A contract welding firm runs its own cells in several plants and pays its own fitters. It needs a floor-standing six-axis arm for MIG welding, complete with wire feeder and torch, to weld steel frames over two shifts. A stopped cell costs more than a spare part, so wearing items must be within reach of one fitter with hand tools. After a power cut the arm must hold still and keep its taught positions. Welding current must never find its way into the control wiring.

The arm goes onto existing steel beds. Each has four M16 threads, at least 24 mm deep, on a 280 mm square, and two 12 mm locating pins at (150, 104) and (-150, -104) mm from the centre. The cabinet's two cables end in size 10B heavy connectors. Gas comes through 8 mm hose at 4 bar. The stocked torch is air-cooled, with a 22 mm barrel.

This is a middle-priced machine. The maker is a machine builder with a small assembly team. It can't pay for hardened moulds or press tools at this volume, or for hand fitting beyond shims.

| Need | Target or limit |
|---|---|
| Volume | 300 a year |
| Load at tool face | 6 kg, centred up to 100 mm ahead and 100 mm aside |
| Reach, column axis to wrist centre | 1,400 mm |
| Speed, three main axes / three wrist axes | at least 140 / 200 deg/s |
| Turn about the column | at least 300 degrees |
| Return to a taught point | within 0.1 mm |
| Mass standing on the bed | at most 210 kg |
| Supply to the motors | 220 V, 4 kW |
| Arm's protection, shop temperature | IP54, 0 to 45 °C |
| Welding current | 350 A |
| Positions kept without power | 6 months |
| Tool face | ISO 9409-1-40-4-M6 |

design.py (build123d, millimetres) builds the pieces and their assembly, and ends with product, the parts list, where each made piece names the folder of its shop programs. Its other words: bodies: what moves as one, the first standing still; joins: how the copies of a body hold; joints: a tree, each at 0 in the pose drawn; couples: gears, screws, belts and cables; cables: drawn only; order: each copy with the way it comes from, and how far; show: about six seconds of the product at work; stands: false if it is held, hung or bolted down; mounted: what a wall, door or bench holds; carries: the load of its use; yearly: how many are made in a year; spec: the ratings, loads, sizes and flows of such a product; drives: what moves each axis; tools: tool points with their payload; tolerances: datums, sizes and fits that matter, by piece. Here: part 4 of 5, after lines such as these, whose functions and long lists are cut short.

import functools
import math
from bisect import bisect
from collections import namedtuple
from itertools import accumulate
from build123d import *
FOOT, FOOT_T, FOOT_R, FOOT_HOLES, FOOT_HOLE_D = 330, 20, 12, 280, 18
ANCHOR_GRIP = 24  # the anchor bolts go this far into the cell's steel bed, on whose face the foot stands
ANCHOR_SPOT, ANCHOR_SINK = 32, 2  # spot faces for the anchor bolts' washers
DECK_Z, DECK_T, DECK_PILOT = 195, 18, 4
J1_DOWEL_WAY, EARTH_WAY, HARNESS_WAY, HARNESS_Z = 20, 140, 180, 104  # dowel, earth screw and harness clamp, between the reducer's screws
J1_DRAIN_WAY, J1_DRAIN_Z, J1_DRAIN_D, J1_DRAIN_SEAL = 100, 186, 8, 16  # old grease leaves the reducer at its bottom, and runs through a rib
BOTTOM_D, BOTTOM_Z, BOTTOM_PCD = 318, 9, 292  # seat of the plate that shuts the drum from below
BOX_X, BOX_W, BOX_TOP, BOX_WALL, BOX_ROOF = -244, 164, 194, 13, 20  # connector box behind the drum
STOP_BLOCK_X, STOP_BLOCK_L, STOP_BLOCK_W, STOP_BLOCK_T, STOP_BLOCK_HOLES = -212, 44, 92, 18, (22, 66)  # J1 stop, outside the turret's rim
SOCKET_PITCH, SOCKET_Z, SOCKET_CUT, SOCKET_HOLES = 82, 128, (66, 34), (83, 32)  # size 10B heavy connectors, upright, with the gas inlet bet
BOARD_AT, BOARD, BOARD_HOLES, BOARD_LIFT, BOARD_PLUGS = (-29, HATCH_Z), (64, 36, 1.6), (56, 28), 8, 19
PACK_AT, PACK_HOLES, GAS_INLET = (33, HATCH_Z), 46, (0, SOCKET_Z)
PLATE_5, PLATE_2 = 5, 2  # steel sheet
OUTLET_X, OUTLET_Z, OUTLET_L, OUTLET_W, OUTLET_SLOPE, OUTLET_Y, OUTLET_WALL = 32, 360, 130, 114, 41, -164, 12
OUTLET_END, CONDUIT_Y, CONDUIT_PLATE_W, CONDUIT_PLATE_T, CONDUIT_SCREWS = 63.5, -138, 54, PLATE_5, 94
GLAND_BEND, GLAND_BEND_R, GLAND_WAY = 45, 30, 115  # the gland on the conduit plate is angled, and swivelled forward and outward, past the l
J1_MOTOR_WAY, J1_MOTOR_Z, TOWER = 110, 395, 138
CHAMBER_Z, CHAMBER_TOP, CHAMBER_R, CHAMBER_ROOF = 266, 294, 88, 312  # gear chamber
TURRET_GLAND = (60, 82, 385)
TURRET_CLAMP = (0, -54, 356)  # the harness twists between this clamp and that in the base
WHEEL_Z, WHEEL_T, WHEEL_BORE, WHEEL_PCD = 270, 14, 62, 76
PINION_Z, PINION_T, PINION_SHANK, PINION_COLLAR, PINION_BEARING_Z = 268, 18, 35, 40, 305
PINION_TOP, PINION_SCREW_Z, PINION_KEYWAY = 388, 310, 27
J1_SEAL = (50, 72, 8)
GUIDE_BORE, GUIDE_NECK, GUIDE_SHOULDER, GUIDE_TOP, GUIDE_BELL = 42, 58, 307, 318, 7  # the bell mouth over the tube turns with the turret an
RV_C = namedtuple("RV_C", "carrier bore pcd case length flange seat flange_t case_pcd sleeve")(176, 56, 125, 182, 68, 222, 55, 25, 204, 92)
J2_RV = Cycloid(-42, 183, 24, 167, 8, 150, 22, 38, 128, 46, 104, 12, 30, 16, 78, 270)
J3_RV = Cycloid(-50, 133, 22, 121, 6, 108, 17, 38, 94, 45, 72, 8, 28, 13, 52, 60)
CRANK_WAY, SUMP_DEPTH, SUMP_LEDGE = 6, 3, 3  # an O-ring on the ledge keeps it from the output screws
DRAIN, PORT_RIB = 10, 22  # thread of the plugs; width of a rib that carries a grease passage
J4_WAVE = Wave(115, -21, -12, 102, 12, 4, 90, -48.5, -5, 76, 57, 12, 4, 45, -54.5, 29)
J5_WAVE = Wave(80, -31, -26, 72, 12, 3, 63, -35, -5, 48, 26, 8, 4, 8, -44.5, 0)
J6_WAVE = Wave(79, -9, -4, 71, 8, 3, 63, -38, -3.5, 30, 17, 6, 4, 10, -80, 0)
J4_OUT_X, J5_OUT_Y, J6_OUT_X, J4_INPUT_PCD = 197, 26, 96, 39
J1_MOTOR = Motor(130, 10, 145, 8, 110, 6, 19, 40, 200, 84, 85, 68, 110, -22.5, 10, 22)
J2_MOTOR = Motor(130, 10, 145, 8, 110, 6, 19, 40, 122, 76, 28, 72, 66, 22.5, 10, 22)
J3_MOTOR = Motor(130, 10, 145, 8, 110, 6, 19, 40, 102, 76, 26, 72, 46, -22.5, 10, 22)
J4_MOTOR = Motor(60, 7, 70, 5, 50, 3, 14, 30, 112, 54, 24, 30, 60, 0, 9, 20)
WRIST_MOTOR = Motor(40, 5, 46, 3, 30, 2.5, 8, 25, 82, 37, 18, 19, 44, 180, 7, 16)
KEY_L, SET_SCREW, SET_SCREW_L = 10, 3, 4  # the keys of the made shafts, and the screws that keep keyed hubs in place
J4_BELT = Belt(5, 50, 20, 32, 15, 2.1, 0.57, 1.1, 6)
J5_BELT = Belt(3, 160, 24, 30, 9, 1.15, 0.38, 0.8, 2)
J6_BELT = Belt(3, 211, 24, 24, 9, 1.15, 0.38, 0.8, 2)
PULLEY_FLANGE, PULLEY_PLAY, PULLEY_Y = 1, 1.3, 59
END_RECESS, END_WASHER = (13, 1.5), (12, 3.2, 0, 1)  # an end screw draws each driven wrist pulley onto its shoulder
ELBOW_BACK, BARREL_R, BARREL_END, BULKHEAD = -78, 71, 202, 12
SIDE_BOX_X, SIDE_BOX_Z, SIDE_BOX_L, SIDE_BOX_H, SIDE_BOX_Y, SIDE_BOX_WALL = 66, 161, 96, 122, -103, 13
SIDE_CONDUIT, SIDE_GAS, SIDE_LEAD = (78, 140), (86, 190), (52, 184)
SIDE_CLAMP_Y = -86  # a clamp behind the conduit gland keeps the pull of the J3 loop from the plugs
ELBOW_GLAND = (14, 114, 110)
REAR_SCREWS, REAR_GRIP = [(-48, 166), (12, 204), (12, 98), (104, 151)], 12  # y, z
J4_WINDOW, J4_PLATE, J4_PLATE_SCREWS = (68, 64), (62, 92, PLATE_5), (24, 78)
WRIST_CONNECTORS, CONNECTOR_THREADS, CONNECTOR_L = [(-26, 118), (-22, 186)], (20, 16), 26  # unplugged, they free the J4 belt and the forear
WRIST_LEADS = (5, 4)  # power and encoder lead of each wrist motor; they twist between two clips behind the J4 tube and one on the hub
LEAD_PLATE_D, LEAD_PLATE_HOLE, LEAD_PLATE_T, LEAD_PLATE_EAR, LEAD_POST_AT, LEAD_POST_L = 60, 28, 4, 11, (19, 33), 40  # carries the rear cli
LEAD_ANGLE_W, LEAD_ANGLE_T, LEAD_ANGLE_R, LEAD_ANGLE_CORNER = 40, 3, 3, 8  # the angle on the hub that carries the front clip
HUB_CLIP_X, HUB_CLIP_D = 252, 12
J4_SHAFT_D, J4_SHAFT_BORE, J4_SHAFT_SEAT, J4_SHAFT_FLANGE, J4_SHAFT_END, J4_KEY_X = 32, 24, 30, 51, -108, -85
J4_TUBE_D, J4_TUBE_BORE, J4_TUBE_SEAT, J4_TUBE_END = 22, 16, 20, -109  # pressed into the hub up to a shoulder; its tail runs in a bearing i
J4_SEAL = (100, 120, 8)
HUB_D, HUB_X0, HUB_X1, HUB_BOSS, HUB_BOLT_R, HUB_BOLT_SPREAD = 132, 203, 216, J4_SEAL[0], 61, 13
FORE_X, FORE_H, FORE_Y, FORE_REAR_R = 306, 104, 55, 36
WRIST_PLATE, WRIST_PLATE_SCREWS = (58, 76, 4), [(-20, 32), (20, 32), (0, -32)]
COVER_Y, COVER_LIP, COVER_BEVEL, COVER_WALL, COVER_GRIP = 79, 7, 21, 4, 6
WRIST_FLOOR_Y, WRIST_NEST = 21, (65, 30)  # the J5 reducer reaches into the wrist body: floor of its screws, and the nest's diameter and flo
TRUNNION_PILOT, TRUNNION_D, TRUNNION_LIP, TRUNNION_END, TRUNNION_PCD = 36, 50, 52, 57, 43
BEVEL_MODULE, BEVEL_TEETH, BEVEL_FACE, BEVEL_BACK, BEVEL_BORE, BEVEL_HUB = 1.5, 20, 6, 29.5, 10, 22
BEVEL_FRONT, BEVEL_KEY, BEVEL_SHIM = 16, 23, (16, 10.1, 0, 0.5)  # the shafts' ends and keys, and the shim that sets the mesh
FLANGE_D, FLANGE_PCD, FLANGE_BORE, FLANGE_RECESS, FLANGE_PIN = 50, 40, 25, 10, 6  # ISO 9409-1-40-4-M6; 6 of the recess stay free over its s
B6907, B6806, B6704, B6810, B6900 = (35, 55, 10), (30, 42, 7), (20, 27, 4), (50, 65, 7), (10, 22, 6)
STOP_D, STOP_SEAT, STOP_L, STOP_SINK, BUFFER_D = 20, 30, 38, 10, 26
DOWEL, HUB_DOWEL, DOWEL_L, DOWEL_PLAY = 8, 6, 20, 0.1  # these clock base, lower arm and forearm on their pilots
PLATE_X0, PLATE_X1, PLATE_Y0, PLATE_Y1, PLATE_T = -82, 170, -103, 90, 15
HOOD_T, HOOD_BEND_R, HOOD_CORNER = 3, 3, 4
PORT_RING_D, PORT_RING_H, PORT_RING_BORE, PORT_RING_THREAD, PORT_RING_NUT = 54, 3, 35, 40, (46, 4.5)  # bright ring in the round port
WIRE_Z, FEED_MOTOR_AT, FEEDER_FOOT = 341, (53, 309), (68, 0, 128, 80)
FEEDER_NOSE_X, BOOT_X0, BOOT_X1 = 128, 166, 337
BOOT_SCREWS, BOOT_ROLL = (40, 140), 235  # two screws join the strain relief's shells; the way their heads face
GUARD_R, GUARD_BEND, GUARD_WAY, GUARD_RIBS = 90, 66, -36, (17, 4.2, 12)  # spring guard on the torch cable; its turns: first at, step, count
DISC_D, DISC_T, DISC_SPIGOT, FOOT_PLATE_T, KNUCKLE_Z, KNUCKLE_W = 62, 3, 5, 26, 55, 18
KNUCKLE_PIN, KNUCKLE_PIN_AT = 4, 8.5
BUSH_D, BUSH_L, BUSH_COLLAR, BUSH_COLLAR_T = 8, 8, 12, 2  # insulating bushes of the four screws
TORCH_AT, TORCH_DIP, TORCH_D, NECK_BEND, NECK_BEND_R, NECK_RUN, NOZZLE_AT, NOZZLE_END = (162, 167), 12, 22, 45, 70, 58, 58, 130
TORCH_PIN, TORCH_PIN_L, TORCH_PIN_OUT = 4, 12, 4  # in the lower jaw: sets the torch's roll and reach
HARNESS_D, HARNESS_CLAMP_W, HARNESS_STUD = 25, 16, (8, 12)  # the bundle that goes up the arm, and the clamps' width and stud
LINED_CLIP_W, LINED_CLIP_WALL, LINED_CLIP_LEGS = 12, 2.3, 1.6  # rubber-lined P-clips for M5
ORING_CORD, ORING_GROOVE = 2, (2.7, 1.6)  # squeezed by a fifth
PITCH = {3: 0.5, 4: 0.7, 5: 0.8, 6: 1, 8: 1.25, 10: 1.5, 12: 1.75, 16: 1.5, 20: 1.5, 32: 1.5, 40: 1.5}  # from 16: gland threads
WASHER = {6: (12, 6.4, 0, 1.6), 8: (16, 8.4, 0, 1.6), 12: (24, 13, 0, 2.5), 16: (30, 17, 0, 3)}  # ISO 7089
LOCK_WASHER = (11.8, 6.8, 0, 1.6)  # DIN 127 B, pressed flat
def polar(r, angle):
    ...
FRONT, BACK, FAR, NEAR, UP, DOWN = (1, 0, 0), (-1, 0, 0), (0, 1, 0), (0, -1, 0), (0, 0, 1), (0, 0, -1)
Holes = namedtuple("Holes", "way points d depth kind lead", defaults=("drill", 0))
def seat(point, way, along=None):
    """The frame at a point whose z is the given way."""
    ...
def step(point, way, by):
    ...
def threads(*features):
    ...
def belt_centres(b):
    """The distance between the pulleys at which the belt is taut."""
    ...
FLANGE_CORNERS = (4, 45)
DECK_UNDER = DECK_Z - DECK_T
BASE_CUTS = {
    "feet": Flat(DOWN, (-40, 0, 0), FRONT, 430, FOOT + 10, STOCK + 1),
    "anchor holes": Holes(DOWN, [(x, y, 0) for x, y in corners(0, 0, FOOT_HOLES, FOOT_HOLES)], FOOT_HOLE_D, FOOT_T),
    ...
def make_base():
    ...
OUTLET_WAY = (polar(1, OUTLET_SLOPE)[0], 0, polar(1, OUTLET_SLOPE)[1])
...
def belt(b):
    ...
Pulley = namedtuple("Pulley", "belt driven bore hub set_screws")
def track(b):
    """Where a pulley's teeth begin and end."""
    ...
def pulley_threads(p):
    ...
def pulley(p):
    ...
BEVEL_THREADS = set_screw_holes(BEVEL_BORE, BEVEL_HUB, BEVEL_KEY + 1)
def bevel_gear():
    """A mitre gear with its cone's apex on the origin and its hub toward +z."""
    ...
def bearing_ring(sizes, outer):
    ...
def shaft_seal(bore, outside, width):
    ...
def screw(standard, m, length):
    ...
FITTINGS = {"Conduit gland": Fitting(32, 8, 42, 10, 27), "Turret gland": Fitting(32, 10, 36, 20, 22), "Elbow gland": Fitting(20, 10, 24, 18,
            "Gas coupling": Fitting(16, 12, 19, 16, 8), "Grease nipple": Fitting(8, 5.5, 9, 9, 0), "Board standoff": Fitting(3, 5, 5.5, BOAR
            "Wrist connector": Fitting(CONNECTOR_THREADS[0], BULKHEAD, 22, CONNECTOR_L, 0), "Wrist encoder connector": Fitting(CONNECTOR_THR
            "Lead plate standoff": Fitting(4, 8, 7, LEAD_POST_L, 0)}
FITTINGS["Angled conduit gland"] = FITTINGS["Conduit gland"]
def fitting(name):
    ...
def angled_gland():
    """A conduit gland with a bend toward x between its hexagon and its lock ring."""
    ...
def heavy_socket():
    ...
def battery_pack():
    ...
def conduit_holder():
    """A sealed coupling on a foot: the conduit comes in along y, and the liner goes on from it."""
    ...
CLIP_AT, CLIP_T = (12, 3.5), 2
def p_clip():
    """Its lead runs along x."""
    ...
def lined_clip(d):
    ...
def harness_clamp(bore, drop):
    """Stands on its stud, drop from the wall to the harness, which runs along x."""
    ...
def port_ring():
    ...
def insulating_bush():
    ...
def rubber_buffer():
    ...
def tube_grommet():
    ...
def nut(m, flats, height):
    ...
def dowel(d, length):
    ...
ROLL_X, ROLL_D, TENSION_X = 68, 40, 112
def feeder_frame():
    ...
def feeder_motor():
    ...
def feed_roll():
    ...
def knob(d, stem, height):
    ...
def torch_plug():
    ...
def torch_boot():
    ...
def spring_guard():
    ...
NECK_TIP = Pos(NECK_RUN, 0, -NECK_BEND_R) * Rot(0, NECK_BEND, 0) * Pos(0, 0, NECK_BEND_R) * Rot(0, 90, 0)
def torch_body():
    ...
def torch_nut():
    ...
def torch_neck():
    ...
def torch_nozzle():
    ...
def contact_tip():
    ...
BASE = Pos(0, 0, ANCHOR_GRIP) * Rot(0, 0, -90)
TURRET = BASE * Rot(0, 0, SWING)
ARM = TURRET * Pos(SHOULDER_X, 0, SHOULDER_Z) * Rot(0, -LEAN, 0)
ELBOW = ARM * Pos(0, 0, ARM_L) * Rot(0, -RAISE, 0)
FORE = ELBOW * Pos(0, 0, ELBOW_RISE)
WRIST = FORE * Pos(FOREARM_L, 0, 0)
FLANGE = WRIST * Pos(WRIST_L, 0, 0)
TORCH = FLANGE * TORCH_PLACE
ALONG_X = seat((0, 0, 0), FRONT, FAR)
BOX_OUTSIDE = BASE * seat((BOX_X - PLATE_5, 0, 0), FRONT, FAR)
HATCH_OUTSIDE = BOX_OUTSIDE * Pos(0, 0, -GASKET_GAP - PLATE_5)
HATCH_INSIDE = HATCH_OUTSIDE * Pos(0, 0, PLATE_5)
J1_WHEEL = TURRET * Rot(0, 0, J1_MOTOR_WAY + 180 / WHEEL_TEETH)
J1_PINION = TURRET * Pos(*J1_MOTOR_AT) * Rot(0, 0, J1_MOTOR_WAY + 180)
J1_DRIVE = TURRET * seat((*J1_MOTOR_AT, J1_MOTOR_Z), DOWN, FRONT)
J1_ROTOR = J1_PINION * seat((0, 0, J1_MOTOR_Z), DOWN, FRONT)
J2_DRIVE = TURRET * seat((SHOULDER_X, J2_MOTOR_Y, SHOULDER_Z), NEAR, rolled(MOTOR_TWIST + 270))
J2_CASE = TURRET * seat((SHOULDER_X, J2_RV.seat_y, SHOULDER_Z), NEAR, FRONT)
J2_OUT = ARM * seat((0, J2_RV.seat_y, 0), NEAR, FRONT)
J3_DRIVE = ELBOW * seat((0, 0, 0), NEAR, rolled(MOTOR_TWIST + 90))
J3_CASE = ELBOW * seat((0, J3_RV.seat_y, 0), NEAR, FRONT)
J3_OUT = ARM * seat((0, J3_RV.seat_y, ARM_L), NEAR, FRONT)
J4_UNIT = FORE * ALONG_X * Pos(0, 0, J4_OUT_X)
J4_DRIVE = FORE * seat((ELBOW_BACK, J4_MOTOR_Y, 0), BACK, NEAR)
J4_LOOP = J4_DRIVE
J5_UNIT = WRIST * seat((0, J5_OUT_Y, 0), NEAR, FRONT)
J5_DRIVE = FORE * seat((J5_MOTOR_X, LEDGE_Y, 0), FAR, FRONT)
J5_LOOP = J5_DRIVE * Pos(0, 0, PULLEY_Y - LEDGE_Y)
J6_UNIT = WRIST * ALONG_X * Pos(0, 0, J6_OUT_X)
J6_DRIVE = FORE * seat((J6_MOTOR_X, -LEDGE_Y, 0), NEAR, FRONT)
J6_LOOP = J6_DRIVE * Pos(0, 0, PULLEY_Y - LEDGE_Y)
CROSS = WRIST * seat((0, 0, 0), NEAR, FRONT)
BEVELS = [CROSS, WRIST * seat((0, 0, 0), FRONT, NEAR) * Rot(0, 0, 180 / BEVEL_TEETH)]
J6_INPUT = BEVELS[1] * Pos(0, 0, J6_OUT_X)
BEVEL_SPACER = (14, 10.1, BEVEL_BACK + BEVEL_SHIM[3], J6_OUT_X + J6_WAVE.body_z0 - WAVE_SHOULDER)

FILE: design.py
KEY_PLACES = [frame * seat(step(slot.start, slot.way, -slot.depth), slot.way, UP) * Pos((KEY_L - slot.width) / 2, 0, 0)
              for frame, slot in ((FORE * ALONG_X, J4_SHAFT.cuts["keyway"]), (CROSS, CROSS_SHAFT.cuts["gear keyway"]), (CROSS, CROSS_SHAFT.cuts["pulley keyway"]), (J6_INPUT, J6_INPUT_KEYWAY))]
DOWEL_PLACES = [frame * seat(hole.points[0], hole.way) * Pos(0, 0, -hole.depth) for frame, hole in
                ((BASE * Pos(0, 0, DECK_Z), RV_C_DOWEL), (J2_OUT, cycloid_dowel(J2_RV)), (J3_OUT, cycloid_dowel(J3_RV)))]
GUARD = ELBOW * seat((BOOT_X1, 0, WIRE_Z), FRONT, (0, *polar(1, GUARD_WAY)))
CONDUIT_PLATE = TURRET * seat(on_outlet(OUTLET_END, 0, CONDUIT_Y), OUTLET_WAY, OUTLET_ACROSS)
ANGLED_GLAND = CONDUIT_PLATE * Pos(0, 0, CONDUIT_PLATE_T) * Rot(0, 0, GLAND_WAY)
SIDE_PLATE = ELBOW * seat((0, SIDE_BOX_Y, 0), NEAR, FRONT)
LEAD_PLATE = FORE * ALONG_X * Pos(0, 0, ELBOW_BACK - LEAD_POST_L - LEAD_PLATE_T)
LEAD_CLIPS = {"Power lead clip": (LEAD_PLATE * rear_clip(0), 2 * WRIST_LEADS[0]), "Encoder lead clip": (LEAD_PLATE * rear_clip(1), 2 * WRIST_LEADS[1]), "Hub lead clip": (FORE * HUB_CLIP, HUB_CLIP_D)}
HOOD_PORT = ELBOW * seat((FEED_MOTOR_AT[0], PLATE_Y0 - HOOD_T, FEED_MOTOR_AT[1]), NEAR)
HOOD_CLIP = ELBOW * seat((HOOD_STUD[0], PLATE_Y0, HOOD_STUD[1]), FAR, FRONT)
HOLDER_PLACES = [ARM * ramp.location for ramp in RAMPS]
STOP_PINS = [frame * seat(hole.points[0], hole.way) for frame, hole in ((TURRET, TURRET_CUTS["J1 pin seat"]), (TURRET, TURRET_CUTS["J2 pin seat"]), (ELBOW, ELBOW_CUTS["pin seat"]))]
WRIST_HUB = (19, J5_BELT.start - 6, J5_BELT.start)
PULLEYS = {
    "J4 motor pulley": Pulley(J4_BELT, False, J4_MOTOR.shaft, (27, track(J4_BELT)[1] + PULLEY_FLANGE, J4_MOTOR.shaft_l), True),
    "J4 driven pulley": Pulley(J4_BELT, True, J4_SHAFT_SEAT, (42, 1, track(J4_BELT)[0]), True),
    "J5 motor pulley": Pulley(J5_BELT, False, WRIST_MOTOR.shaft, WRIST_HUB, True),
    "J6 motor pulley": Pulley(J6_BELT, False, WRIST_MOTOR.shaft, WRIST_HUB, True),
    "J5 driven pulley": Pulley(J5_BELT, True, J5_WAVE.shaft, None, False),
    "J6 driven pulley": Pulley(J6_BELT, True, WRIST_MOTOR.shaft, (14, 0, track(J6_BELT)[0]), False),
}
PULLEY_PLACES = {name: {"J4": J4_LOOP, "J5": J5_LOOP, "J6": J6_LOOP}[name[:2]] * Pos(belt_centres(p.belt) * p.driven, 0, 0) for name, p in PULLEYS.items()}
END_SEATS = [PULLEY_PLACES[axis + " driven pulley"] * Pos(0, 0, track(J5_BELT)[1] - END_RECESS[1]) for axis in ("J5", "J6")]


def heads(frame, holes, lift):
    """Where screws bear that go into these holes."""
    return [frame * seat(step(p, holes.way, lift), holes.way) for p in holes.points]


def far_heads(frame, holes):
    """The same for screws that come in from the holes' other end."""
    return [frame * seat(step(p, holes.way, -holes.depth), tuple(-w for w in holes.way)) for p in holes.points]


def set_screws(frame, holes):
    return [place for h in holes for place in heads(frame, h, 1 - h.depth + SET_SCREW_L)]


def motor_heads(frame, m):
    return heads(frame, bolt_circle(0, DOWN, m.pcd, FLANGE_CORNERS, 0, 0), m.flange_t)


CAP, BUTTON, SET = "ISO4762", "ISO7380", "ISO4026"
DRAIN_SUNK = 3
# Cap screws are of class 12.9. All screws go in with medium thread lock, except the earth screw, which has a lock washer, and those in plastics; the drain plugs, the harness clamps' studs and the screws in the battery cover go in with thread sealant.
SCREWS = {  # standard, thread, length, places
    "J1 carrier screw": (CAP, 10, 35, far_heads(BASE, BASE_CUTS["reducer holes"])),
    "Cable tube screw": (CAP, 6, 20, heads(BASE * Pos(0, 0, DECK_UNDER), TUBE.cuts["flange holes"], 0)),
    "Stop block screw": (CAP, 10, 35, heads(BASE, BASE_CUTS["stop screws"], STOP_BLOCK_T)),
    "Base earth screw": (BUTTON, 6, 16, [place * Pos(0, 0, WASHER[6][3] + LOCK_WASHER[3]) for place in far_heads(BASE, BASE_CUTS["earth screw"])]),
    "Bottom plate screw": (BUTTON, 5, 10, heads(BASE, BASE_CUTS["bottom screws"], PLATE_2)),
    "Connector plate screw": (BUTTON, 5, 12, heads(BASE, BASE_CUTS["box screws"], PLATE_5)),
    "Socket screw": (CAP, 4, 8, heads(BOX_OUTSIDE, Holes(DOWN, [(*s, 0) for s in SOCKET_SCREWS], 0, 0), 4)),
    "Battery cover screw": (BUTTON, 4, 10, heads(HATCH_OUTSIDE, Holes(DOWN, [(*s, 0) for s in HATCH_SCREWS], 0, 0), 0)),
    "Board screw": (CAP, 3, 6, [HATCH_INSIDE * Pos(*s, BOARD_LIFT + BOARD[2]) for s in BOARD_SCREWS]),
    "Pack screw": (CAP, 3, 6, [HATCH_INSIDE * Pos(*s, 2) for s in PACK_SCREWS]),
    "J1 case screw": (CAP, 10, 40, heads(TURRET, TURRET_CUTS["J1 reducer screws"], RV_C.flange_t)),
    "Centre gear screw": (CAP, 6, 25, heads(J1_WHEEL * Pos(0, 0, WHEEL_Z), WHEEL.cuts["screw holes"], 0)),
    "J1 pinion screw": (CAP, 6, 60, [J1_PINION * seat((0, 0, PINION_SCREW_Z), DOWN)]),
    "J1 motor screw": (CAP, 8, 20, motor_heads(J1_DRIVE, J1_MOTOR)),
    "J2 case screw": (CAP, 8, 40, heads(TURRET, TURRET_CUTS["reducer screws"], J2_RV.flange_t)),
    "J2 output screw": (CAP, 12, 35, heads(J2_OUT, cycloid_threads(J2_RV), J2_RV.web + WASHER[12][3])),
    "J2 motor screw": (CAP, 8, 20, motor_heads(J2_DRIVE, J2_MOTOR)),
    "Input gear screw": (CAP, 6, 30, [frame * Pos(0, 0, J2_MOTOR.shaft_l + INPUT_GEAR_L) for frame in (J2_DRIVE, J3_DRIVE)]),
    "Turret cover screw": (BUTTON, 4, 8, heads(TURRET, TURRET_CUTS["cover screws"], PLATE_2)),
    "Conduit plate screw": (BUTTON, 5, 12, heads(TURRET, OUTLET_CUTS["conduit plate screws"], CONDUIT_PLATE_T)),
    "Stop pin screw": (CAP, 6, 70, [place * Pos(0, 0, STOP_L - STOP_SINK) for place in STOP_PINS]),
    "Drain plug": (SET, DRAIN, 10, [*heads(BASE, BASE_CUTS["J1 drain thread"], -DRAIN_SUNK), *heads(TURRET, TURRET_CUTS["J1 vent thread"], -DRAIN_SUNK),
                                    *heads(ARM, ARM_CUTS["shoulder drain"], 0), *heads(ARM, ARM_CUTS["elbow drain"], 0)]),
    "Holder screw": (BUTTON, 5, 10, heads(ARM, ARM_CUTS["shoulder holder screw"], 3) + heads(ARM, ARM_CUTS["elbow holder screw"], 3)),
    "J3 case screw": (CAP, 6, 35, heads(ELBOW, ELBOW_CUTS["reducer screws"], J3_RV.flange_t)),
    "J3 output screw": (CAP, 8, 25, heads(J3_OUT, cycloid_threads(J3_RV), J3_RV.web + WASHER[8][3])),
    "J3 motor screw": (CAP, 8, 25, motor_heads(J3_DRIVE, J3_MOTOR)),
    "Box plate screw": (BUTTON, 4, 10, heads(ELBOW, ELBOW_CUTS["box screws"], CONDUIT_PLATE_T)),
    "J4 case screw": (CAP, 4, 16, heads(ELBOW, ELBOW_CUTS["J4 reducer screws"], J4_WAVE.flange_z1 - J4_WAVE.flange_z0)),
    "J4 shaft screw": (CAP, 3, 8, heads(J4_UNIT, J4_INPUT_THREADS, 4)),
    "J4 hub screw": (CAP, 4, 16, heads(J4_UNIT, wave_threads(J4_WAVE), HUB_GRIP)),
    "J4 motor screw": (CAP, 5, 12, motor_heads(J4_DRIVE, J4_MOTOR)),
    "J4 plate screw": (CAP, 5, 16, heads(ELBOW, ELBOW_CUTS["motor plate screws"], J4_PLATE[2])),
    "Lead plate screw": (CAP, 4, 10, heads(ELBOW, ELBOW_CUTS["lead posts"], LEAD_POST_L + LEAD_PLATE_T)),
    "Lead angle screw": (CAP, 4, 10, heads(FORE * ALONG_X, HUB.cuts["lead angle screws"], LEAD_ANGLE_T)),
    "Lead clip screw": (BUTTON, 5, 6, [place * clip_screw(d) * Pos(0, 0, LINED_CLIP_LEGS) for place, d in LEAD_CLIPS.values()]),
    "Rear cover screw": (CAP, 4, 20, heads(ELBOW, ELBOW_CUTS["cover screws"], REAR_GRIP)),
    "Forearm bolt": (CAP, 6, 30, far_heads(FORE, FOREARM_CUTS["bolt holes"])),
    "J5 case screw": (CAP, 3, 12, heads(FORE, FOREARM_CUTS["J5 reducer screws"], J5_WAVE.flange_z1 - J5_WAVE.flange_z0)),
    "J5 output screw": (CAP, 4, 12, heads(J5_UNIT, wave_threads(J5_WAVE), J5_OUT_Y - WRIST_FLOOR_Y)),
    "J5 motor screw": (CAP, 3, 8, motor_heads(J5_DRIVE, WRIST_MOTOR)),

    "J5 plate screw": (CAP, 4, 12, heads(FORE, FOREARM_CUTS["J5 side plate screws"], WRIST_PLATE[2])),
    "J6 motor screw": (CAP, 3, 8, motor_heads(J6_DRIVE, WRIST_MOTOR)),
    "J6 plate screw": (CAP, 4, 12, heads(FORE, FOREARM_CUTS["J6 side plate screws"], WRIST_PLATE[2])),
    "Trunnion screw": (CAP, 3, 22, heads(CROSS, TRUNNION.cuts["screw holes"], 0)),
    "J6 case screw": (CAP, 3, 12, heads(WRIST, WRIST_CUTS["J6 reducer screws"], J6_WAVE.flange_z1 - J6_WAVE.flange_z0)),
    "Tool flange screw": (CAP, 4, 12, heads(J6_UNIT, wave_threads(J6_WAVE), FLANGE_T - FLANGE_RECESS)),
    "Forearm cover screw": (CAP, 4, 12, [place for side in ("J5", "J6") for place in heads(FORE, FOREARM_CUTS[side + " side cover screws"], COVER_GRIP)]),
    "Hanger screw": (BUTTON, 5, 6, heads(FORE, FOREARM_CUTS["hanger threads"], 0)),
    "Wrist grease plug": (SET, 8, 8, [place for port in ("fill", "drain") for place in heads(WRIST, WRIST_CUTS[port + " thread"], -1)]),
    "Pulley end screw": (BUTTON, 3, 8, [place * Pos(0, 0, END_WASHER[3]) for place in END_SEATS]),
    "Set screw": (SET, SET_SCREW, SET_SCREW_L, [place for name, p in PULLEYS.items() for place in set_screws(PULLEY_PLACES[name], pulley_threads(p))]
                  + [place for frame in BEVELS for place in set_screws(frame, BEVEL_THREADS)]),
    "Feeder plate screw": (BUTTON, 8, 20, heads(ELBOW, FEEDER_PLATE_CUTS["pad holes"], WASHER[8][3])),
    "Feeder screw": (CAP, 6, 20, heads(ELBOW, FEEDER_PLATE_CUTS["feeder screws"], 6)),
    "Hood screw": (CAP, 5, 16, heads(ELBOW, FEEDER_PLATE_CUTS["hood screws"], HOOD_T)),
    "Hood clip screw": (BUTTON, 6, 12, [HOOD_CLIP * seat((0, 0, -HOOD_T), DOWN)]),
    "Bracket screw": (CAP, 6, 30, heads(FLANGE, BRACKET_FOOT_CUTS["screw holes"], BUSH_COLLAR_T)),
    "Knuckle screw": (CAP, 8, 30, heads(FLANGE, BRACKET_FOOT_CUTS["knuckle hole"], 0)),
    "Anchor bolt": (CAP, 16, FOOT_T - ANCHOR_SINK + WASHER[16][3] + ANCHOR_GRIP, heads(BASE, BASE_CUTS["anchor spot faces"], WASHER[16][3] - ANCHOR_SINK)),
    "Link screw": (CAP, 5, 35, heads(TORCH, CLAMP_CUTS["link holes"], 0)),
    "Link boss screw": (CAP, 5, 8, heads(TORCH, LINK_CUTS["boss thread"], 0)),
    "Clamp screw": (CAP, 5, 30, heads(TORCH, CAP_CUTS["screw holes"], 0)),
}
MOTORS = {"J1": (J1_MOTOR, J1_DRIVE), "J2": (J2_MOTOR, J2_DRIVE), "J3": (J3_MOTOR, J3_DRIVE), "J4": (J4_MOTOR, J4_DRIVE), "J5": (WRIST_MOTOR, J5_DRIVE), "J6": (WRIST_MOTOR, J6_DRIVE)}


def screws(name):
    standard, m, length, places = SCREWS[name]
    return [place * screw(standard, m, length) for place in places]


def lead_clip(name):
    place, d = LEAD_CLIPS[name]
    return place * lined_clip(d)


def each(shape, places):
    return [place * shape for place in places]


if __name__ == "__main__":
    assembly = Compound(children=[
        BASE * make_base(),  # Base-1
        BASE * Pos(0, 0, DECK_UNDER) * make_j1_cable_tube(),  # J1 cable tube-1
        BASE * Pos(0, 0, DECK_UNDER + TUBE_GROOVE_Z) * oring(RV_C.bore),  # Tube O-ring-1
        BASE * seat((*polar(RV_C.pcd / 2, HARNESS_WAY), DECK_UNDER), DOWN, FRONT) * harness_clamp(GUIDE_BORE, DECK_UNDER - HARNESS_Z),  # Harness clamp-1
        BASE * Pos(*polar(RV_C.pcd / 2, J1_DRAIN_WAY), DECK_Z) * face_oring(J1_DRAIN_SEAL),  # J1 drain O-ring-1
        *each(ring(*WASHER[6]), far_heads(BASE, BASE_CUTS["earth screw"])),  # Base earth washer
        *each(ring(*LOCK_WASHER), [place * Pos(0, 0, WASHER[6][3]) for place in far_heads(BASE, BASE_CUTS["earth screw"])]),  # Base earth lock washer
        *each(ring(*WASHER[16]), heads(BASE, BASE_CUTS["anchor spot faces"], -ANCHOR_SINK)),  # Anchor washer
        BASE * Pos(0, 0, BOTTOM_Z - PLATE_2) * make_bottom_plate(),  # Bottom plate-1
        BASE * Pos(STOP_BLOCK_X, 0, BOX_TOP) * make_j1_stop_block(),  # J1 stop block-1
        BOX_OUTSIDE * make_connector_plate(),  # Connector plate-1
        BOX_OUTSIDE * seat((SOCKET_YS[0], SOCKET_Z, 0), DOWN, FAR) * heavy_socket(),  # Power socket-1
        BOX_OUTSIDE * seat((SOCKET_YS[1], SOCKET_Z, 0), DOWN, FAR) * heavy_socket(),  # Signal socket-1
        HATCH_OUTSIDE * make_battery_cover(),  # Battery cover-1
        HATCH_INSIDE * make_battery_cover_gasket(),  # Battery cover gasket-1
        *each(fitting("Board standoff"), [HATCH_INSIDE * Pos(*s) for s in BOARD_SCREWS]),  # Board standoff
        HATCH_INSIDE * Pos(*BOARD_AT, BOARD_LIFT) * make_battery_board(),  # Battery board-1
        HATCH_INSIDE * Pos(*PACK_AT) * Rot(0, 0, 90) * battery_pack(),  # Encoder battery-1
        *each(fitting("Gas coupling"), [BOX_OUTSIDE * seat((*GAS_INLET, 0), DOWN), SIDE_PLATE * Pos(*SIDE_GAS, CONDUIT_PLATE_T)]),  # Gas coupling
        BASE * Pos(0, 0, DECK_Z) * hollow_cycloid_carrier(),  # J1 reducer carrier-1
        TURRET * Rot(0, 0, J1_MOTOR_WAY) * Pos(0, 0, DECK_Z) * hollow_cycloid_case(),  # J1 reducer case-1
        J1_WHEEL * Pos(0, 0, DECK_Z) * hollow_cycloid_input(),  # J1 reducer input-1
        TURRET * Pos(0, 0, J1_SEAT_Z + 6) * oring(RV_C.case),  # J1 O-ring-1
        J1_WHEEL * Pos(0, 0, WHEEL_Z) * make_j1_centre_gear(),  # J1 centre gear-1
        J1_PINION * make_j1_pinion(),  # J1 pinion-1
        J1_PINION * Pos(0, 0, PINION_BEARING_Z) * bearing_ring(B6907, False),  # Pinion bearing inner ring-1
        J1_PINION * Pos(0, 0, PINION_BEARING_Z) * bearing_ring(B6907, True),  # Pinion bearing outer ring-1
        TURRET * Pos(0, 0, CHAMBER_TOP) * shaft_seal(*J1_SEAL),  # J1 shaft seal-1
        TURRET * make_j1_cable_guide(),  # J1 cable guide-1
        *each(dowel(DOWEL, DOWEL_L), DOWEL_PLACES),  # Reducer dowel
        TURRET * make_turret(),  # Turret-1
        TURRET * seat(on_outlet(0, 0, OUTLET_Y), NEAR, OUTLET_WAY) * make_turret_cover(),  # Turret cover-1
        CONDUIT_PLATE * make_conduit_plate(),  # Conduit plate-1
        ANGLED_GLAND * angled_gland(),  # Angled conduit gland-1
        SIDE_PLATE * Pos(*SIDE_CONDUIT, CONDUIT_PLATE_T) * fitting("Conduit gland"),  # Conduit gland-1
        TURRET * seat(TURRET_GLAND, UP) * fitting("Turret gland"),  # Turret gland-1
        TURRET * seat((*TURRET_CLAMP[:2], CHAMBER_ROOF), UP, FAR) * harness_clamp(HARNESS_D, TURRET_CLAMP[2] - CHAMBER_ROOF),  # Turret harness clamp-1
        *each(fitting("Grease nipple"), [*heads(TURRET, TURRET_CUTS["J1 nipple thread"], 0), *heads(TURRET, TURRET_CUTS["J2 nipple thread"], 0), *heads(ELBOW, ELBOW_CUTS["J3 nipple thread"], 0)]),  # Grease nipple
        *each(make_stop_pin(), STOP_PINS),  # Stop pin
        *each(ring(BUFFER_D, STOP_D - 0.5, 0, STOP_L - 1), STOP_PINS),  # Stop buffer
        *each(rubber_buffer(), heads(TURRET, TURRET_CUTS["buffer thread"], 0)),  # J2 rear buffer
        J2_CASE * cycloid_case(J2_RV),  # J2 reducer case-1
        J2_OUT * cycloid_output(J2_RV),  # J2 reducer output-1
        J2_DRIVE * cycloid_input(J2_MOTOR),  # J2 reducer input gear-1
        J2_CASE * Pos(0, 0, -6) * oring(J2_RV.spigot),  # J2 O-ring-1
        *each(oring(J2_MOTOR.pilot + 2 * ORING_GROOVE[1]), [frame * Pos(0, 0, ORING_GROOVE[1]) for frame in (J1_DRIVE, J2_DRIVE, J3_DRIVE)]),  # Motor O-ring
        *each(ring(*WASHER[12]), heads(J2_OUT, cycloid_threads(J2_RV), J2_RV.web)),  # J2 output washer
        *each(ring(*WASHER[8]), heads(J3_OUT, cycloid_threads(J3_RV), J3_RV.web)),  # J3 output washer
        ARM * make_lower_arm(),  # Lower arm-1
        J2_OUT * seat((0, 0, J2_RV.out_h), DOWN) * face_oring(J2_RV.sump + 2 * SUMP_LEDGE),  # J2 output O-ring-1
        J3_OUT * seat((0, 0, J3_RV.out_h), DOWN) * face_oring(J3_RV.sump + 2 * SUMP_LEDGE),  # J3 output O-ring-1
        *each(conduit_holder(), HOLDER_PLACES),  # Conduit holder
        J3_CASE * cycloid_case(J3_RV),  # J3 reducer case-1
        J3_OUT * cycloid_output(J3_RV),  # J3 reducer output-1
        J3_DRIVE * cycloid_input(J3_MOTOR),  # J3 reducer input gear-1
        J3_CASE * Pos(0, 0, -6) * oring(J3_RV.spigot),  # J3 O-ring-1
        ELBOW * make_elbow_housing(),  # Elbow housing-1
        ELBOW * make_elbow_rear_cover(),  # Elbow rear cover-1
        SIDE_PLATE * make_elbow_box_plate(),  # Elbow box plate-1
        SIDE_PLATE * Pos(*SIDE_LEAD, CONDUIT_PLATE_T) * fitting("Lead gland"),  # Lead gland-1
        ELBOW * seat(ELBOW_GLAND, FAR) * fitting("Elbow gland"),  # Elbow gland-1
        ELBOW * seat((SIDE_CONDUIT[0], SIDE_CLAMP_Y, SIDE_BOX_FLOOR), UP, FAR) * harness_clamp(HARNESS_D, SIDE_CONDUIT[1] - SIDE_BOX_FLOOR),  # Elbow harness clamp-1
        ELBOW * seat((ELBOW_BACK, *WRIST_CONNECTORS[0]), BACK) * fitting("Wrist connector"),  # Wrist connector-1
        ELBOW * seat((ELBOW_BACK, *WRIST_CONNECTORS[1]), BACK) * fitting("Wrist encoder connector"),  # Wrist encoder connector-1
        *each(fitting("Lead plate standoff"), heads(ELBOW, ELBOW_CUTS["lead posts"], 0)),  # Lead plate standoff
        LEAD_PLATE * make_j4_lead_plate(),  # J4 lead plate-1
        lead_clip("Power lead clip"),  # Power lead clip-1
        lead_clip("Encoder lead clip"),  # Encoder lead clip-1
        FORE * make_j4_lead_angle(),  # J4 lead angle-1
        lead_clip("Hub lead clip"),  # Hub lead clip-1
        FORE * ALONG_X * make_j4_shaft_guard(),  # J4 shaft guard-1
        FORE * ALONG_X * make_j4_guard_collar(),  # J4 guard collar-1
        J4_UNIT * wave_housing(J4_WAVE, 0),  # J4 reducer housing-1
        J4_UNIT * wave_output(J4_WAVE),  # J4 reducer output-1
        J4_UNIT * wave_input(J4_WAVE),  # J4 reducer input-1
        FORE * ALONG_X * make_j4_input_shaft(),  # J4 input shaft-1
        FORE * ALONG_X * Pos(0, 0, ELBOW_BACK) * bearing_ring(B6806, False),  # J4 bearing inner ring-1
        FORE * ALONG_X * Pos(0, 0, ELBOW_BACK) * bearing_ring(B6806, True),  # J4 bearing outer ring-1
        J4_DRIVE * make_j4_motor_plate(),  # J4 motor plate-1
        J4_LOOP * belt(J4_BELT),  # J4 belt-1
        FORE * ALONG_X * make_j4_hub(),  # J4 hub-1
        FORE * ALONG_X * make_j4_cable_tube(),  # J4 cable tube-1
        FORE * ALONG_X * Pos(0, 0, J4_SHAFT_END) * bearing_ring(B6704, False),  # Tube bearing inner ring-1
        FORE * ALONG_X * Pos(0, 0, J4_SHAFT_END) * bearing_ring(B6704, True),  # Tube bearing outer ring-1
        FORE * ALONG_X * Pos(0, 0, BARREL_END - J4_SEAL[2]) * shaft_seal(*J4_SEAL),  # J4 shaft seal-1
        FORE * ALONG_X * Pos(*polar(HUB_BOLT_R, 45), HUB_X0) * dowel(HUB_DOWEL, DOWEL_L),  # Hub dowel-1
        *each(parallel_key(), KEY_PLACES),  # Shaft key
        *each(tube_grommet(), [FORE * seat((J4_TUBE_END, 0, 0), BACK), FORE * seat((HUB_X1, 0, 0), FRONT)]),  # Tube grommet
        FORE * make_forearm(),  # Forearm-1
        *each(make_forearm_cover(), [FORE, FORE * Rot(180, 0, 0)]),  # Forearm cover
        *each(make_wrist_motor_plate(), [J5_DRIVE, J6_DRIVE]),  # Wrist motor plate
        J5_LOOP * belt(J5_BELT),  # J5 belt-1
        J6_LOOP * belt(J6_BELT),  # J6 belt-1
        J5_UNIT * wave_housing(J5_WAVE, 15),  # J5 reducer housing-1
        J5_UNIT * wave_output(J5_WAVE),  # J5 reducer output-1
        J5_UNIT * wave_input(J5_WAVE),  # J5 reducer input-1
        WRIST * make_wrist_body(),  # Wrist body-1
        CROSS * make_wrist_trunnion(),  # Wrist trunnion-1
        CROSS * Pos(0, 0, FORE_Y - B6810[2]) * bearing_ring(B6810, False),  # J5 bearing inner ring-1
        CROSS * Pos(0, 0, FORE_Y - B6810[2]) * bearing_ring(B6810, True),  # J5 bearing outer ring-1
        CROSS * make_j6_cross_shaft(),  # J6 cross shaft-1
        *each(bearing_ring(B6900, False), [CROSS * Pos(0, 0, z) for z in (BEVEL_BACK, TRUNNION_END - B6900[2])]),  # Cross shaft bearing inner ring
        *each(bearing_ring(B6900, True), [CROSS * Pos(0, 0, z) for z in (BEVEL_BACK, TRUNNION_END - B6900[2])]),  # Cross shaft bearing outer ring
        *each(bevel_gear(), BEVELS),  # Bevel gear
        J6_UNIT * wave_housing(J6_WAVE, 22.5),  # J6 reducer housing-1
        J6_UNIT * wave_output(J6_WAVE),  # J6 reducer output-1
        J6_INPUT * wave_input(J6_WAVE),  # J6 reducer input-1
        BEVELS[1] * Pos(0, 0, BEVEL_BACK) * ring(*BEVEL_SHIM),  # Bevel shim-1
        BEVELS[1] * ring(*BEVEL_SPACER),  # Bevel spacer-1
        *each(ring(*END_WASHER), END_SEATS),  # Pulley end washer
        FLANGE * ALONG_X * make_tool_flange(),  # Tool flange-1
        FLANGE * ALONG_X * Pos(0, FLANGE_PCD / 2, -7) * dowel(FLANGE_PIN - 0.02, 20),  # Flange pin-1
        FLANGE * ALONG_X * make_insulating_disc(),  # Insulating disc-1
        FLANGE * make_bracket_foot(),  # Bracket foot-1
        *each(insulating_bush(), heads(FLANGE, BRACKET_FOOT_CUTS["screw holes"], 0)),  # Insulating bush
        FLANGE * seat((KNUCKLE_X, KNUCKLE_W / 2 - 12, KNUCKLE_Z + KNUCKLE_PIN_AT), FAR) * dowel(KNUCKLE_PIN, 24),  # Knuckle pin-1
        TORCH * make_bracket_link(),  # Bracket link-1
        TORCH * make_torch_clamp(),  # Torch clamp-1
        TORCH * Pos(0, 0, TORCH_PIN_OUT - TORCH_PIN_L - TORCH_D / 2) * dowel(TORCH_PIN, TORCH_PIN_L),  # Torch pin-1
        TORCH * make_clamp_cap(),  # Clamp cap-1
        TORCH * ALONG_X * torch_body(),  # Torch body-1
        TORCH * ALONG_X * torch_nut(),  # Torch neck nut-1
        TORCH * torch_neck(),  # Torch neck-1
        TORCH * NECK_TIP * ring(20, 1.2, NOZZLE_AT - 22, NOZZLE_AT - 16),  # Torch insulator-1
        TORCH * NECK_TIP * ring(21, 1.2, NOZZLE_AT - 16, NOZZLE_AT),  # Torch nozzle seat-1
        TORCH * NECK_TIP * torch_nozzle(),  # Torch nozzle-1
        TORCH * NECK_TIP * contact_tip(),  # Torch contact tip-1
        ELBOW * make_feeder_plate(),  # Feeder plate-1
        *each(ring(*WASHER[8]), heads(ELBOW, FEEDER_PLATE_CUTS["pad holes"], 0)),  # Feeder plate washer
        ELBOW * make_feeder_hood(),  # Feeder hood-1
        HOOD_PORT * port_ring(),  # Hood port ring-1
        HOOD_PORT * seat((0, 0, -HOOD_T), DOWN) * nut(PORT_RING_THREAD, *PORT_RING_NUT),  # Hood port nut-1
        ELBOW * feeder_frame(),  # Feeder frame-1
        ELBOW * seat((FEED_MOTOR_AT[0], -26, FEED_MOTOR_AT[1]), NEAR) * feeder_motor(),  # Feeder motor-1
        ELBOW * seat((ROLL_X, -16, WIRE_Z - ROLL_D / 2), FAR) * feed_roll(),  # Feeder drive roll-1
        ELBOW * seat((ROLL_X, -16, WIRE_Z + ROLL_D / 2), FAR) * feed_roll(),  # Feeder pressure roll-1
        HOOD_CLIP * p_clip(),  # Hood clip-1
        HOOD_CLIP * Pos(0, 0, CLIP_T) * nut(6, 10, 5.2),  # Hood clip nut-1
        ELBOW * Pos(TENSION_X, 0, 399) * knob(24, 10, 36),  # Feeder tension knob-1
        ELBOW * Pos(TENSION_X, 0, 367) * ring(16, 6, 0, 18),  # Feeder tension sleeve-1
        ELBOW * seat((126, -21, 290), FRONT) * knob(20, 4, 22),  # Feeder gas valve-1
        ELBOW * seat((FEEDER_NOSE_X, 0, WIRE_Z), FRONT) * torch_plug(),  # Torch plug-1
        ELBOW * seat((BOOT_X0, 0, WIRE_Z), FRONT, (0, *polar(1, BOOT_ROLL))) * torch_boot(),  # Torch strain relief-1
        GUARD * spring_guard(),  # Torch cable guard-1
        J1_DRIVE * motor_housing(J1_MOTOR),  # J1 motor housing-1
        J1_DRIVE * motor_stator(J1_MOTOR),  # J1 motor stator-1
        J1_ROTOR * motor_rotor(J1_MOTOR),  # J1 motor rotor-1

        J1_DRIVE * motor_brake(J1_MOTOR),  # J1 motor brake-1
        J1_DRIVE * motor_encoder(J1_MOTOR),  # J1 motor encoder-1
        J1_DRIVE * motor_seal(J1_MOTOR),  # J1 motor oil seal-1
        J2_DRIVE * motor_housing(J2_MOTOR),  # J2 motor housing-1
        J2_DRIVE * motor_stator(J2_MOTOR),  # J2 motor stator-1
        J2_DRIVE * motor_rotor(J2_MOTOR),  # J2 motor rotor-1
        J2_DRIVE * motor_brake(J2_MOTOR),  # J2 motor brake-1
        J2_DRIVE * motor_encoder(J2_MOTOR),  # J2 motor encoder-1
        J2_DRIVE * motor_seal(J2_MOTOR),  # J2 motor oil seal-1
        J3_DRIVE * motor_housing(J3_MOTOR),  # J3 motor housing-1
        J3_DRIVE * motor_stator(J3_MOTOR),  # J3 motor stator-1
        J3_DRIVE * motor_rotor(J3_MOTOR),  # J3 motor rotor-1
        J3_DRIVE * motor_brake(J3_MOTOR),  # J3 motor brake-1
        J3_DRIVE * motor_encoder(J3_MOTOR),  # J3 motor encoder-1
        J3_DRIVE * motor_seal(J3_MOTOR),  # J3 motor oil seal-1
        J4_DRIVE * motor_housing(J4_MOTOR),  # J4 motor housing-1
        J4_DRIVE * motor_stator(J4_MOTOR),  # J4 motor stator-1
        J4_DRIVE * motor_rotor(J4_MOTOR),  # J4 motor rotor-1
        J4_DRIVE * motor_brake(J4_MOTOR),  # J4 motor brake-1
        J4_DRIVE * motor_encoder(J4_MOTOR),  # J4 motor encoder-1
        J5_DRIVE * motor_housing(WRIST_MOTOR, -1),  # J5 motor housing-1
        J5_DRIVE * motor_stator(WRIST_MOTOR),  # J5 motor stator-1
        J5_DRIVE * motor_rotor(WRIST_MOTOR),  # J5 motor rotor-1
        J5_DRIVE * motor_brake(WRIST_MOTOR),  # J5 motor brake-1
        J5_DRIVE * motor_encoder(WRIST_MOTOR, -1),  # J5 motor encoder-1
        J6_DRIVE * motor_housing(WRIST_MOTOR),  # J6 motor housing-1
        J6_DRIVE * motor_stator(WRIST_MOTOR),  # J6 motor stator-1
        J6_DRIVE * motor_rotor(WRIST_MOTOR),  # J6 motor rotor-1
        J6_DRIVE * motor_brake(WRIST_MOTOR),  # J6 motor brake-1
        J6_DRIVE * motor_encoder(WRIST_MOTOR),  # J6 motor encoder-1
        PULLEY_PLACES["J4 motor pulley"] * pulley(PULLEYS["J4 motor pulley"]),  # J4 motor pulley-1
        PULLEY_PLACES["J4 driven pulley"] * pulley(PULLEYS["J4 driven pulley"]),  # J4 driven pulley-1
        PULLEY_PLACES["J5 motor pulley"] * pulley(PULLEYS["J5 motor pulley"]),  # J5 motor pulley-1
        PULLEY_PLACES["J5 driven pulley"] * pulley(PULLEYS["J5 driven pulley"]),  # J5 driven pulley-1
        PULLEY_PLACES["J6 motor pulley"] * pulley(PULLEYS["J6 motor pulley"]),  # J6 motor pulley-1
        PULLEY_PLACES["J6 driven pulley"] * pulley(PULLEYS["J6 driven pulley"]),  # J6 driven pulley-1
        *screws("J1 carrier screw"),  # J1 carrier screw
        *screws("Cable tube screw"),  # Cable tube screw
        *screws("Stop block screw"),  # Stop block screw
        *screws("Base earth screw"),  # Base earth screw
        *screws("Bottom plate screw"),  # Bottom plate screw
        *screws("Connector plate screw"),  # Connector plate screw
        *screws("Socket screw"),  # Socket screw
        *screws("Battery cover screw"),  # Battery cover screw
        *screws("Board screw"),  # Board screw
        *screws("Pack screw"),  # Pack screw
        *screws("J1 case screw"),  # J1 case screw
        *screws("Centre gear screw"),  # Centre gear screw
        *screws("J1 pinion screw"),  # J1 pinion screw
        *screws("J1 motor screw"),  # J1 motor screw
        *screws("J2 case screw"),  # J2 case screw
        *screws("J2 output screw"),  # J2 output screw
        *screws("J2 motor screw"),  # J2 motor screw
        *screws("Input gear screw"),  # Input gear screw
        *screws("Turret cover screw"),  # Turret cover screw
        *screws("Conduit plate screw"),  # Conduit plate screw
        *screws("Stop pin screw"),  # Stop pin screw
        *screws("Drain plug"),  # Drain plug
        *screws("Holder screw"),  # Holder screw
        *screws("J3 case screw"),  # J3 case screw
        *screws("J3 output screw"),  # J3 output screw
        *screws("J3 motor screw"),  # J3 motor screw
        *screws("Box plate screw"),  # Box plate screw
        *screws("J4 case screw"),  # J4 case screw
        *screws("J4 shaft screw"),  # J4 shaft screw
        *screws("J4 hub screw"),  # J4 hub screw
        *screws("J4 motor screw"),  # J4 motor screw
        *screws("J4 plate screw"),  # J4 plate screw
        *screws("Lead plate screw"),  # Lead plate screw
        *screws("Lead angle screw"),  # Lead angle screw
        *screws("Lead clip screw"),  # Lead clip screw
        *screws("Rear cover screw"),  # Rear cover screw
        *screws("Forearm bolt"),  # Forearm bolt
        *screws("J5 case screw"),  # J5 case screw
        *screws("J5 output screw"),  # J5 output screw
        *screws("J5 motor screw"),  # J5 motor screw
        *screws("J5 plate screw"),  # J5 plate screw
        *screws("J6 motor screw"),  # J6 motor screw
        *screws("J6 plate screw"),  # J6 plate screw
        *screws("Trunnion screw"),  # Trunnion screw
        *screws("J6 case screw"),  # J6 case screw
        *screws("Tool flange screw"),  # Tool flange screw
        *screws("Forearm cover screw"),  # Forearm cover screw
        *screws("Hanger screw"),  # Hanger screw
        *screws("Wrist grease plug"),  # Wrist grease plug
        *screws("Pulley end screw"),  # Pulley end screw
        *screws("Set screw"),  # Set screw
        *screws("Feeder plate screw"),  # Feeder plate screw
        *screws("Feeder screw"),  # Feeder screw
        *screws("Hood screw"),  # Hood screw
        *screws("Hood clip screw"),  # Hood clip screw
        *screws("Bracket screw"),  # Bracket screw
        *screws("Knuckle screw"),  # Knuckle screw
        *screws("Anchor bolt"),  # Anchor bolt
        *screws("Link screw"),  # Link screw
        *screws("Link boss screw"),  # Link boss screw
        *screws("Clamp screw"),  # Clamp screw
    ])


# ---------------------------------------------------------------- The product
def spot(frame, *point):
    return [round(v, 3) for v in (frame * Pos(*point)).position]


def heading(frame, way):
    return [round(a - b, 6) for a, b in zip((frame * Pos(*way)).position, frame.position)]


def copies(*names):
    """Whole copy names: all screws of a name, or the first copy of a piece."""
    return [c for n in names for c in ([f"{n}-{k + 1}" for k in range(len(SCREWS[n][3]))] if n in SCREWS else [n if n[-2] == "-" or n[-3] == "-" else n + "-1"])]


def numbered(name, *numbers):
    return [f"{name}-{k}" for k in numbers]


def made(name, material, finish, *cuts, **more):
    return {name: {"folder": name.lower().replace(" ", "_"), "material": material, "finish": finish, "threads": threads(*[f for c in cuts for f in c.values()]), **more}}


def bought(name, what, material, finish, grams, *holes, **more):
    return {name: {"bought": what, "material": material, "finish": finish, "grams": grams, **({"threads": threads(*holes)} if holes else {}), **more}}


def male_thread(d, length):
    return {"male": True, "d": d, "pitch": PITCH[d], "from": [0, 0, 0], "to": [0, 0, -length]}


def screwed(name, what, material, finish, grams, *holes):
    f = FITTINGS[name]
    return bought(name, what, material, finish, grams, threads=[male_thread(f.thread, f.length), *threads(*holes)])


def motor_pieces(axis, rating, grams):
    m = MOTORS[axis][0]
    sealed = m.frame > 100
    what = f"AC servo motor {rating}, 17-bit absolute encoder, keyed shaft{' with FKM oil seal' * sealed}, keyed power and encoder plugs ({axis})"
    return {**bought(axis + " motor housing", what, "aluminium", "#16171b paint", round(0.2 * grams)), **bought(axis + " motor stator", what, "electrical steel", "copper", round(0.42 * grams)),
            **bought(axis + " motor rotor", what, "steel", "bright steel", round(0.22 * grams), *[shaft_thread(m)] * sealed),
            **(bought(axis + " motor oil seal", what, "rubber FKM", "black rubber", 7) if sealed else {}),
            **bought(axis + " motor brake", what, "steel", "grey steel", round(0.13 * grams)), **bought(axis + " motor encoder", what, "aluminium", "#16171b paint", round(0.03 * grams))}


def bearing_pieces(name, what, grams):
    return {**bought(name + " inner ring", what, "bearing steel", "bright steel", round(0.35 * grams)), **bought(name + " outer ring", what, "bearing steel", "bright steel", round(0.65 * grams))}


def pulley_piece(name, p):
    b, teeth = p.belt, p.belt.large if p.driven else p.belt.small
    what = f"{'plain' if p.driven else 'flanged'} pulley for a {b.width} mm HTD {b.pitch}M belt, {teeth} teeth, bore {p.bore} with keyway"
    return bought(name, what, "aluminium 6061", "aluminium", round(teeth * b.pitch * b.width / 38), *pulley_threads(p))


def stud_clamp(name, bore, grams):
    return bought(name, f"rubber-lined two-part clip {bore} with M{HARNESS_STUD[0]} stud and lock nut", "steel", "zinc steel", grams, threads=[male_thread(*HARNESS_STUD)])


def wave_faces(w):
    """The mating sizes that a shaft-input unit is ordered with."""
    return (f"flange {w.flange} with {w.count} holes on {w.pcd}, pilot {w.body}, output {w.out} with {w.out_count} M{w.out_screw} on {w.out_pcd}, "
            f"keyed shaft {w.shaft} by {w.body_z0 - w.end:g} long, with crossed roller bearing and two input bearings")


def motor_case(axis):
    return copies(*[name for part in ("housing", "stator", "brake", "encoder", "oil seal") if (name := f"{axis} motor {part}") in PIECES])


def fixed_pulley(name):
    """A pulley with its two set screws, or with its end washer and screw."""
    k = list(PULLEYS).index(name)
    return [name + "-1", *(numbered("Set screw", 2 * k + 1, 2 * k + 2) if PULLEYS[name].set_screws else [f"Pulley end {part}-{k - 3}" for part in ("washer", "screw")])]


WHITE, BLACK, DARK = "#ece6dc paint", "#1c1f25 paint", "#2b2c30 paint"
J1_UNIT_NAME = "cycloidal reducer, hollow, size 50, 32.5 to 1, 490 N m, with main bearings and output seal, open for grease at both faces"
J2_UNIT_NAME = "cycloidal reducer, size 60, 121 to 1, 600 N m, with main bearings, output seal and input gear, open for grease at both faces"
J3_UNIT_NAME = "cycloidal reducer, size 25, 108 to 1, 245 N m, with main bearings, output seal and input gear, open for grease at both faces"
J4_UNIT_NAME = "strain wave reducer, hollow unit 25, 50 to 1, 39 N m, bore 29, with crossed roller bearing"
J5_UNIT_NAME = "strain wave reducer, sealed hat-type shaft-input unit 17, 80 to 1, 22 N m, input-end " + wave_faces(J5_WAVE)
J6_UNIT_NAME = "strain wave reducer, sealed cup-type gearhead 17, 50 to 1, 16 N m, with special output and shaft: output-end " + wave_faces(J6_WAVE)
FEEDER_NAME, TORCH_NAME, LEAD_NAME = "MIG feeder with two rolls, gear motor 24 V 80 W and gas valve", "air-cooled MIG robot torch 350 A, 45 degree neck", "torch cable central connector with strain relief and spring guard"

# The aluminium castings come from the foundry heat-treated to T6 and the iron ones stress-relieved, which their steps leave out
# Covers and plates are bedded on their machined faces in a film of flange sealant, which is not drawn
PIECES = {
    **made("Base", "cast iron", BLACK, BASE_CUTS),
    **made("Turret", "ductile iron", WHITE, TURRET_CUTS, OUTLET_CUTS),
    **made("Lower arm", "aluminium A356", WHITE, ARM_CUTS),
    **made("Elbow housing", "aluminium A356", WHITE, ELBOW_CUTS, ELBOW_JIG_CUTS),
    **made("Elbow rear cover", "aluminium A356", WHITE),
    **made("Forearm", "aluminium A356", WHITE, FOREARM_CUTS),
    **made("Forearm cover", "aluminium A356", WHITE),
    **made("Wrist body", "aluminium A356", WHITE, WRIST_CUTS),
    **made("J1 cable tube", "steel C45", "blackened steel"),
    **made("J1 cable guide", "acetal (POM)", "white plastic"),
    **made("Stop pin", "alloy steel 42CrMo4", "blackened steel"),
    **made("J1 pinion", "case-hardening steel 16MnCr5", "bright steel"),
    **made("J1 centre gear", "case-hardening steel 16MnCr5", "bright steel"),
    **made("J4 input shaft", "steel C45", "blackened steel"),
    **made("J4 hub", "aluminium 7075-T6", "black anodised aluminium", HUB.cuts),
    **made("J4 cable tube", "aluminium 6061-T6", "aluminium"),
    **made("J4 shaft guard", "aluminium 6061-T6", "aluminium"),
    **made("J4 guard collar", "aluminium 6061-T6", "aluminium"),
    **made("Wrist trunnion", "steel C45", "blackened steel"),
    **made("J6 cross shaft", "alloy steel 42CrMo4", "bright steel", CROSS_SHAFT.cuts),
    **made("Tool flange", "steel C45", "blackened steel", TOOL_FLANGE.cuts),
    **made("Insulating disc", "phenolic laminate", "black plastic"),
    **made("Connector plate", "mild steel S235", BLACK, CONNECTOR_PLATE_CUTS),
    **made("Battery cover", "mild steel S235", BLACK, BATTERY_COVER_CUTS),
    **made("Battery cover gasket", "rubber", "black rubber"),
    **made("J4 lead plate", "mild steel S235", "zinc steel", LEAD_PLATE_CUTS),
    **made("J4 lead angle", "mild steel S235", "zinc steel", LEAD_ANGLE_CUTS),
    **made("Bottom plate", "steel DC01", "zinc steel"),
    **made("Turret cover", "steel DC01", WHITE),
    **made("Conduit plate", "mild steel S235", BLACK, CONDUIT_PLATE_CUTS),
    **made("Elbow box plate", "mild steel S235", WHITE, SIDE_PLATE_CUTS),
    **made("J4 motor plate", "mild steel S235", "zinc steel", J4_PLATE_CUTS),
    **made("Wrist motor plate", "mild steel S235", "zinc steel", WRIST_PLATE_CUTS),
    **made("Feeder hood", "mild steel S235", "#d9d7d4 paint"),
    **made("Battery board", "FR4", "green plastic"),
    **made("J1 stop block", "steel C45", "blackened steel"),
    **made("Feeder plate", "phenolic laminate", "#c99a22 plastic", FEEDER_PLATE_CUTS),
    **made("Bracket foot", "aluminium 6061-T6", DARK),
    **made("Bracket link", "aluminium 6061-T6", DARK, LINK_CUTS),
    **made("Torch clamp", "aluminium 6061-T6", DARK, CLAMP_CUTS),
    **made("Clamp cap", "aluminium 6061-T6", DARK),
    **motor_pieces("J1", "2 kW, 6.4 N m, 3000 rpm, 24 V brake 10 N m", 10500),
    **motor_pieces("J2", "2 kW, 6.4 N m, 3000 rpm, 24 V brake 10 N m", 8200),
    **motor_pieces("J3", "1 kW, 3.2 N m, 3000 rpm, 24 V brake 5 N m", 6200),
    **motor_pieces("J4", "400 W, 1.27 N m, 3000 rpm, 24 V brake 1.3 N m", 1700),
    **motor_pieces("J5", "100 W, 0.32 N m, 3000 rpm, 24 V brake 0.32 N m", 650),
    **motor_pieces("J6", "100 W, 0.32 N m, 3000 rpm, 24 V brake 0.32 N m", 650),
    **bought("J1 reducer carrier", J1_UNIT_NAME, "alloy steel", "grey steel", 8600, RV_C_CUTS["carrier"]),
    **bought("J1 reducer case", J1_UNIT_NAME, "alloy steel", "blackened steel", 4700),
    **bought("J1 reducer input", J1_UNIT_NAME, "alloy steel", "bright steel", 1100, RV_C_CUTS["sleeve"]),
    **bought("J2 reducer case", J2_UNIT_NAME, "alloy steel", "blackened steel", 3500),
    **bought("J2 reducer output", J2_UNIT_NAME, "alloy steel", "grey steel", 5400, cycloid_threads(J2_RV)),
    **bought("J2 reducer input gear", J2_UNIT_NAME, "alloy steel", "bright steel", 170),
    **bought("J3 reducer case", J3_UNIT_NAME, "alloy steel", "blackened steel", 1500),
    **bought("J3 reducer output", J3_UNIT_NAME, "alloy steel", "grey steel", 2300, cycloid_threads(J3_RV)),
    **bought("J3 reducer input gear", J3_UNIT_NAME, "alloy steel", "bright steel", 170),
    **bought("J4 reducer housing", J4_UNIT_NAME, "alloy steel", "grey steel", 1430),
    **bought("J4 reducer output", J4_UNIT_NAME, "bearing steel", "bright steel", 400, wave_threads(J4_WAVE)),
    **bought("J4 reducer input", J4_UNIT_NAME, "alloy steel", "bright steel", 150, J4_INPUT_THREADS),
    **bought("J5 reducer housing", J5_UNIT_NAME, "alloy steel", "grey steel", 520),
    **bought("J5 reducer output", J5_UNIT_NAME, "bearing steel", "bright steel", 170, wave_threads(J5_WAVE)),
    **bought("J5 reducer input", J5_UNIT_NAME, "alloy steel", "bright steel", 25, J5_INPUT_THREAD),
    **bought("J6 reducer housing", J6_UNIT_NAME, "alloy steel", "blackened steel", 600),
    **bought("J6 reducer output", J6_UNIT_NAME, "bearing steel", "blackened steel", 65, wave_threads(J6_WAVE)),
    **bought("J6 reducer input", J6_UNIT_NAME, "alloy steel", "bright steel", 45),
    **bearing_pieces("Pinion bearing", "ball bearing 6907-2RS, 35 x 55 x 10", 76),
    **bearing_pieces("J4 bearing", "ball bearing 6806-2RS, 30 x 42 x 7", 26),
    **bearing_pieces("Tube bearing", "ball bearing 6704-2RS, 20 x 27 x 4", 6),
    **bearing_pieces("J5 bearing", "ball bearing 6810-2RS, 50 x 65 x 7", 52),
    **bearing_pieces("Cross shaft bearing", "ball bearing 6900-2RS, 10 x 22 x 6", 10),
    **bought("Bevel gear", "mitre bevel gear, module 1.5, 20 teeth, bore 10 with keyway, hardened", "steel C45", "blackened steel", 42, *BEVEL_THREADS),
    **{k: v for name, p in PULLEYS.items() for k, v in pulley_piece(name, p).items()},
    **bought("Shaft key", "parallel key DIN6885 A 3 x 3 x 10, steel C45", "steel C45", "bright steel", 0.66),
    **bought("Pulley end washer", "shaft end washer 12 x 3.2 x 1", "steel", "zinc steel", 0.8),
    **bought("Bevel shim", "shim ring DIN 988, 10 x 16 x 0.5, chosen for the mesh", "steel", "bright steel", 0.5),
    **bought("Bevel spacer", "precision spacer sleeve 14 x 10.1 x 27", "steel", "bright steel", 16),
    **{k: v for name, b in (("J4 belt", J4_BELT), ("J5 belt", J5_BELT), ("J6 belt", J6_BELT)) for k, v in
       bought(name, f"timing belt HTD {b.pitch}M, {b.width} wide, endless, {b.teeth * b.pitch} long", "rubber", "black rubber", 13, flexible=True).items()},
    **bought("J1 shaft seal", "rotary shaft seal 50 x 72 x 8, type A", "rubber NBR", "black rubber", 22),
    **bought("J4 shaft seal", "rotary shaft seal 100 x 120 x 8, type AS", "rubber NBR", "black rubber", 38),
    **{k: v for name, d in (("J1 O-ring", RV_C.case), ("J2 O-ring", J2_RV.spigot), ("J3 O-ring", J3_RV.spigot), ("Tube O-ring", RV_C.bore), ("Motor O-ring", J2_MOTOR.pilot + 3),
                            ("J1 drain O-ring", J1_DRAIN_SEAL), ("J2 output O-ring", J2_RV.sump + 2 * SUMP_LEDGE), ("J3 output O-ring", J3_RV.sump + 2 * SUMP_LEDGE))
       for k, v in bought(name, f"O-ring {d - 4} x 2", "rubber NBR", "black rubber", round(d / 85, 1)).items()},
    **screwed("Conduit gland", "conduit gland M32x1.5, IP66, with a sealing spigot and lock ring for 36 mm conduit", "PA6", "black plastic", 20),
    **screwed("Angled conduit gland", "conduit gland M32x1.5, 45 degree elbow with a locking swivel, IP66, with a sealing spigot and lock ring for 36 mm conduit", "PA6", "black plastic", 30),
    **screwed("Turret gland", "cable gland M32x1.5, four-hole insert", "PA6", "black plastic", 24),
    **screwed("Elbow gland", "cable gland M20x1.5, two-hole insert", "PA6", "black plastic", 9),
    **screwed("Lead gland", "cable gland M16x1.5", "PA6", "grey plastic", 6),
    **screwed("Wrist connector", "bulkhead socket M20x1.5 with its plug, keyed, 12 poles 250 V 5 A", "brass", "nickel", 55),
    **screwed("Wrist encoder connector", "bulkhead socket M16x1.5 with its plug, keyed, shielded, 12 poles 30 V 1.5 A", "brass", "nickel", 35),
    **screwed("Gas coupling", "push-in bulkhead coupling M16x1.5, for 8 mm hose at both ends", "brass", "brass", 36),
    **screwed("Grease nipple", "grease nipple M8", "steel", "blackened steel", 3),
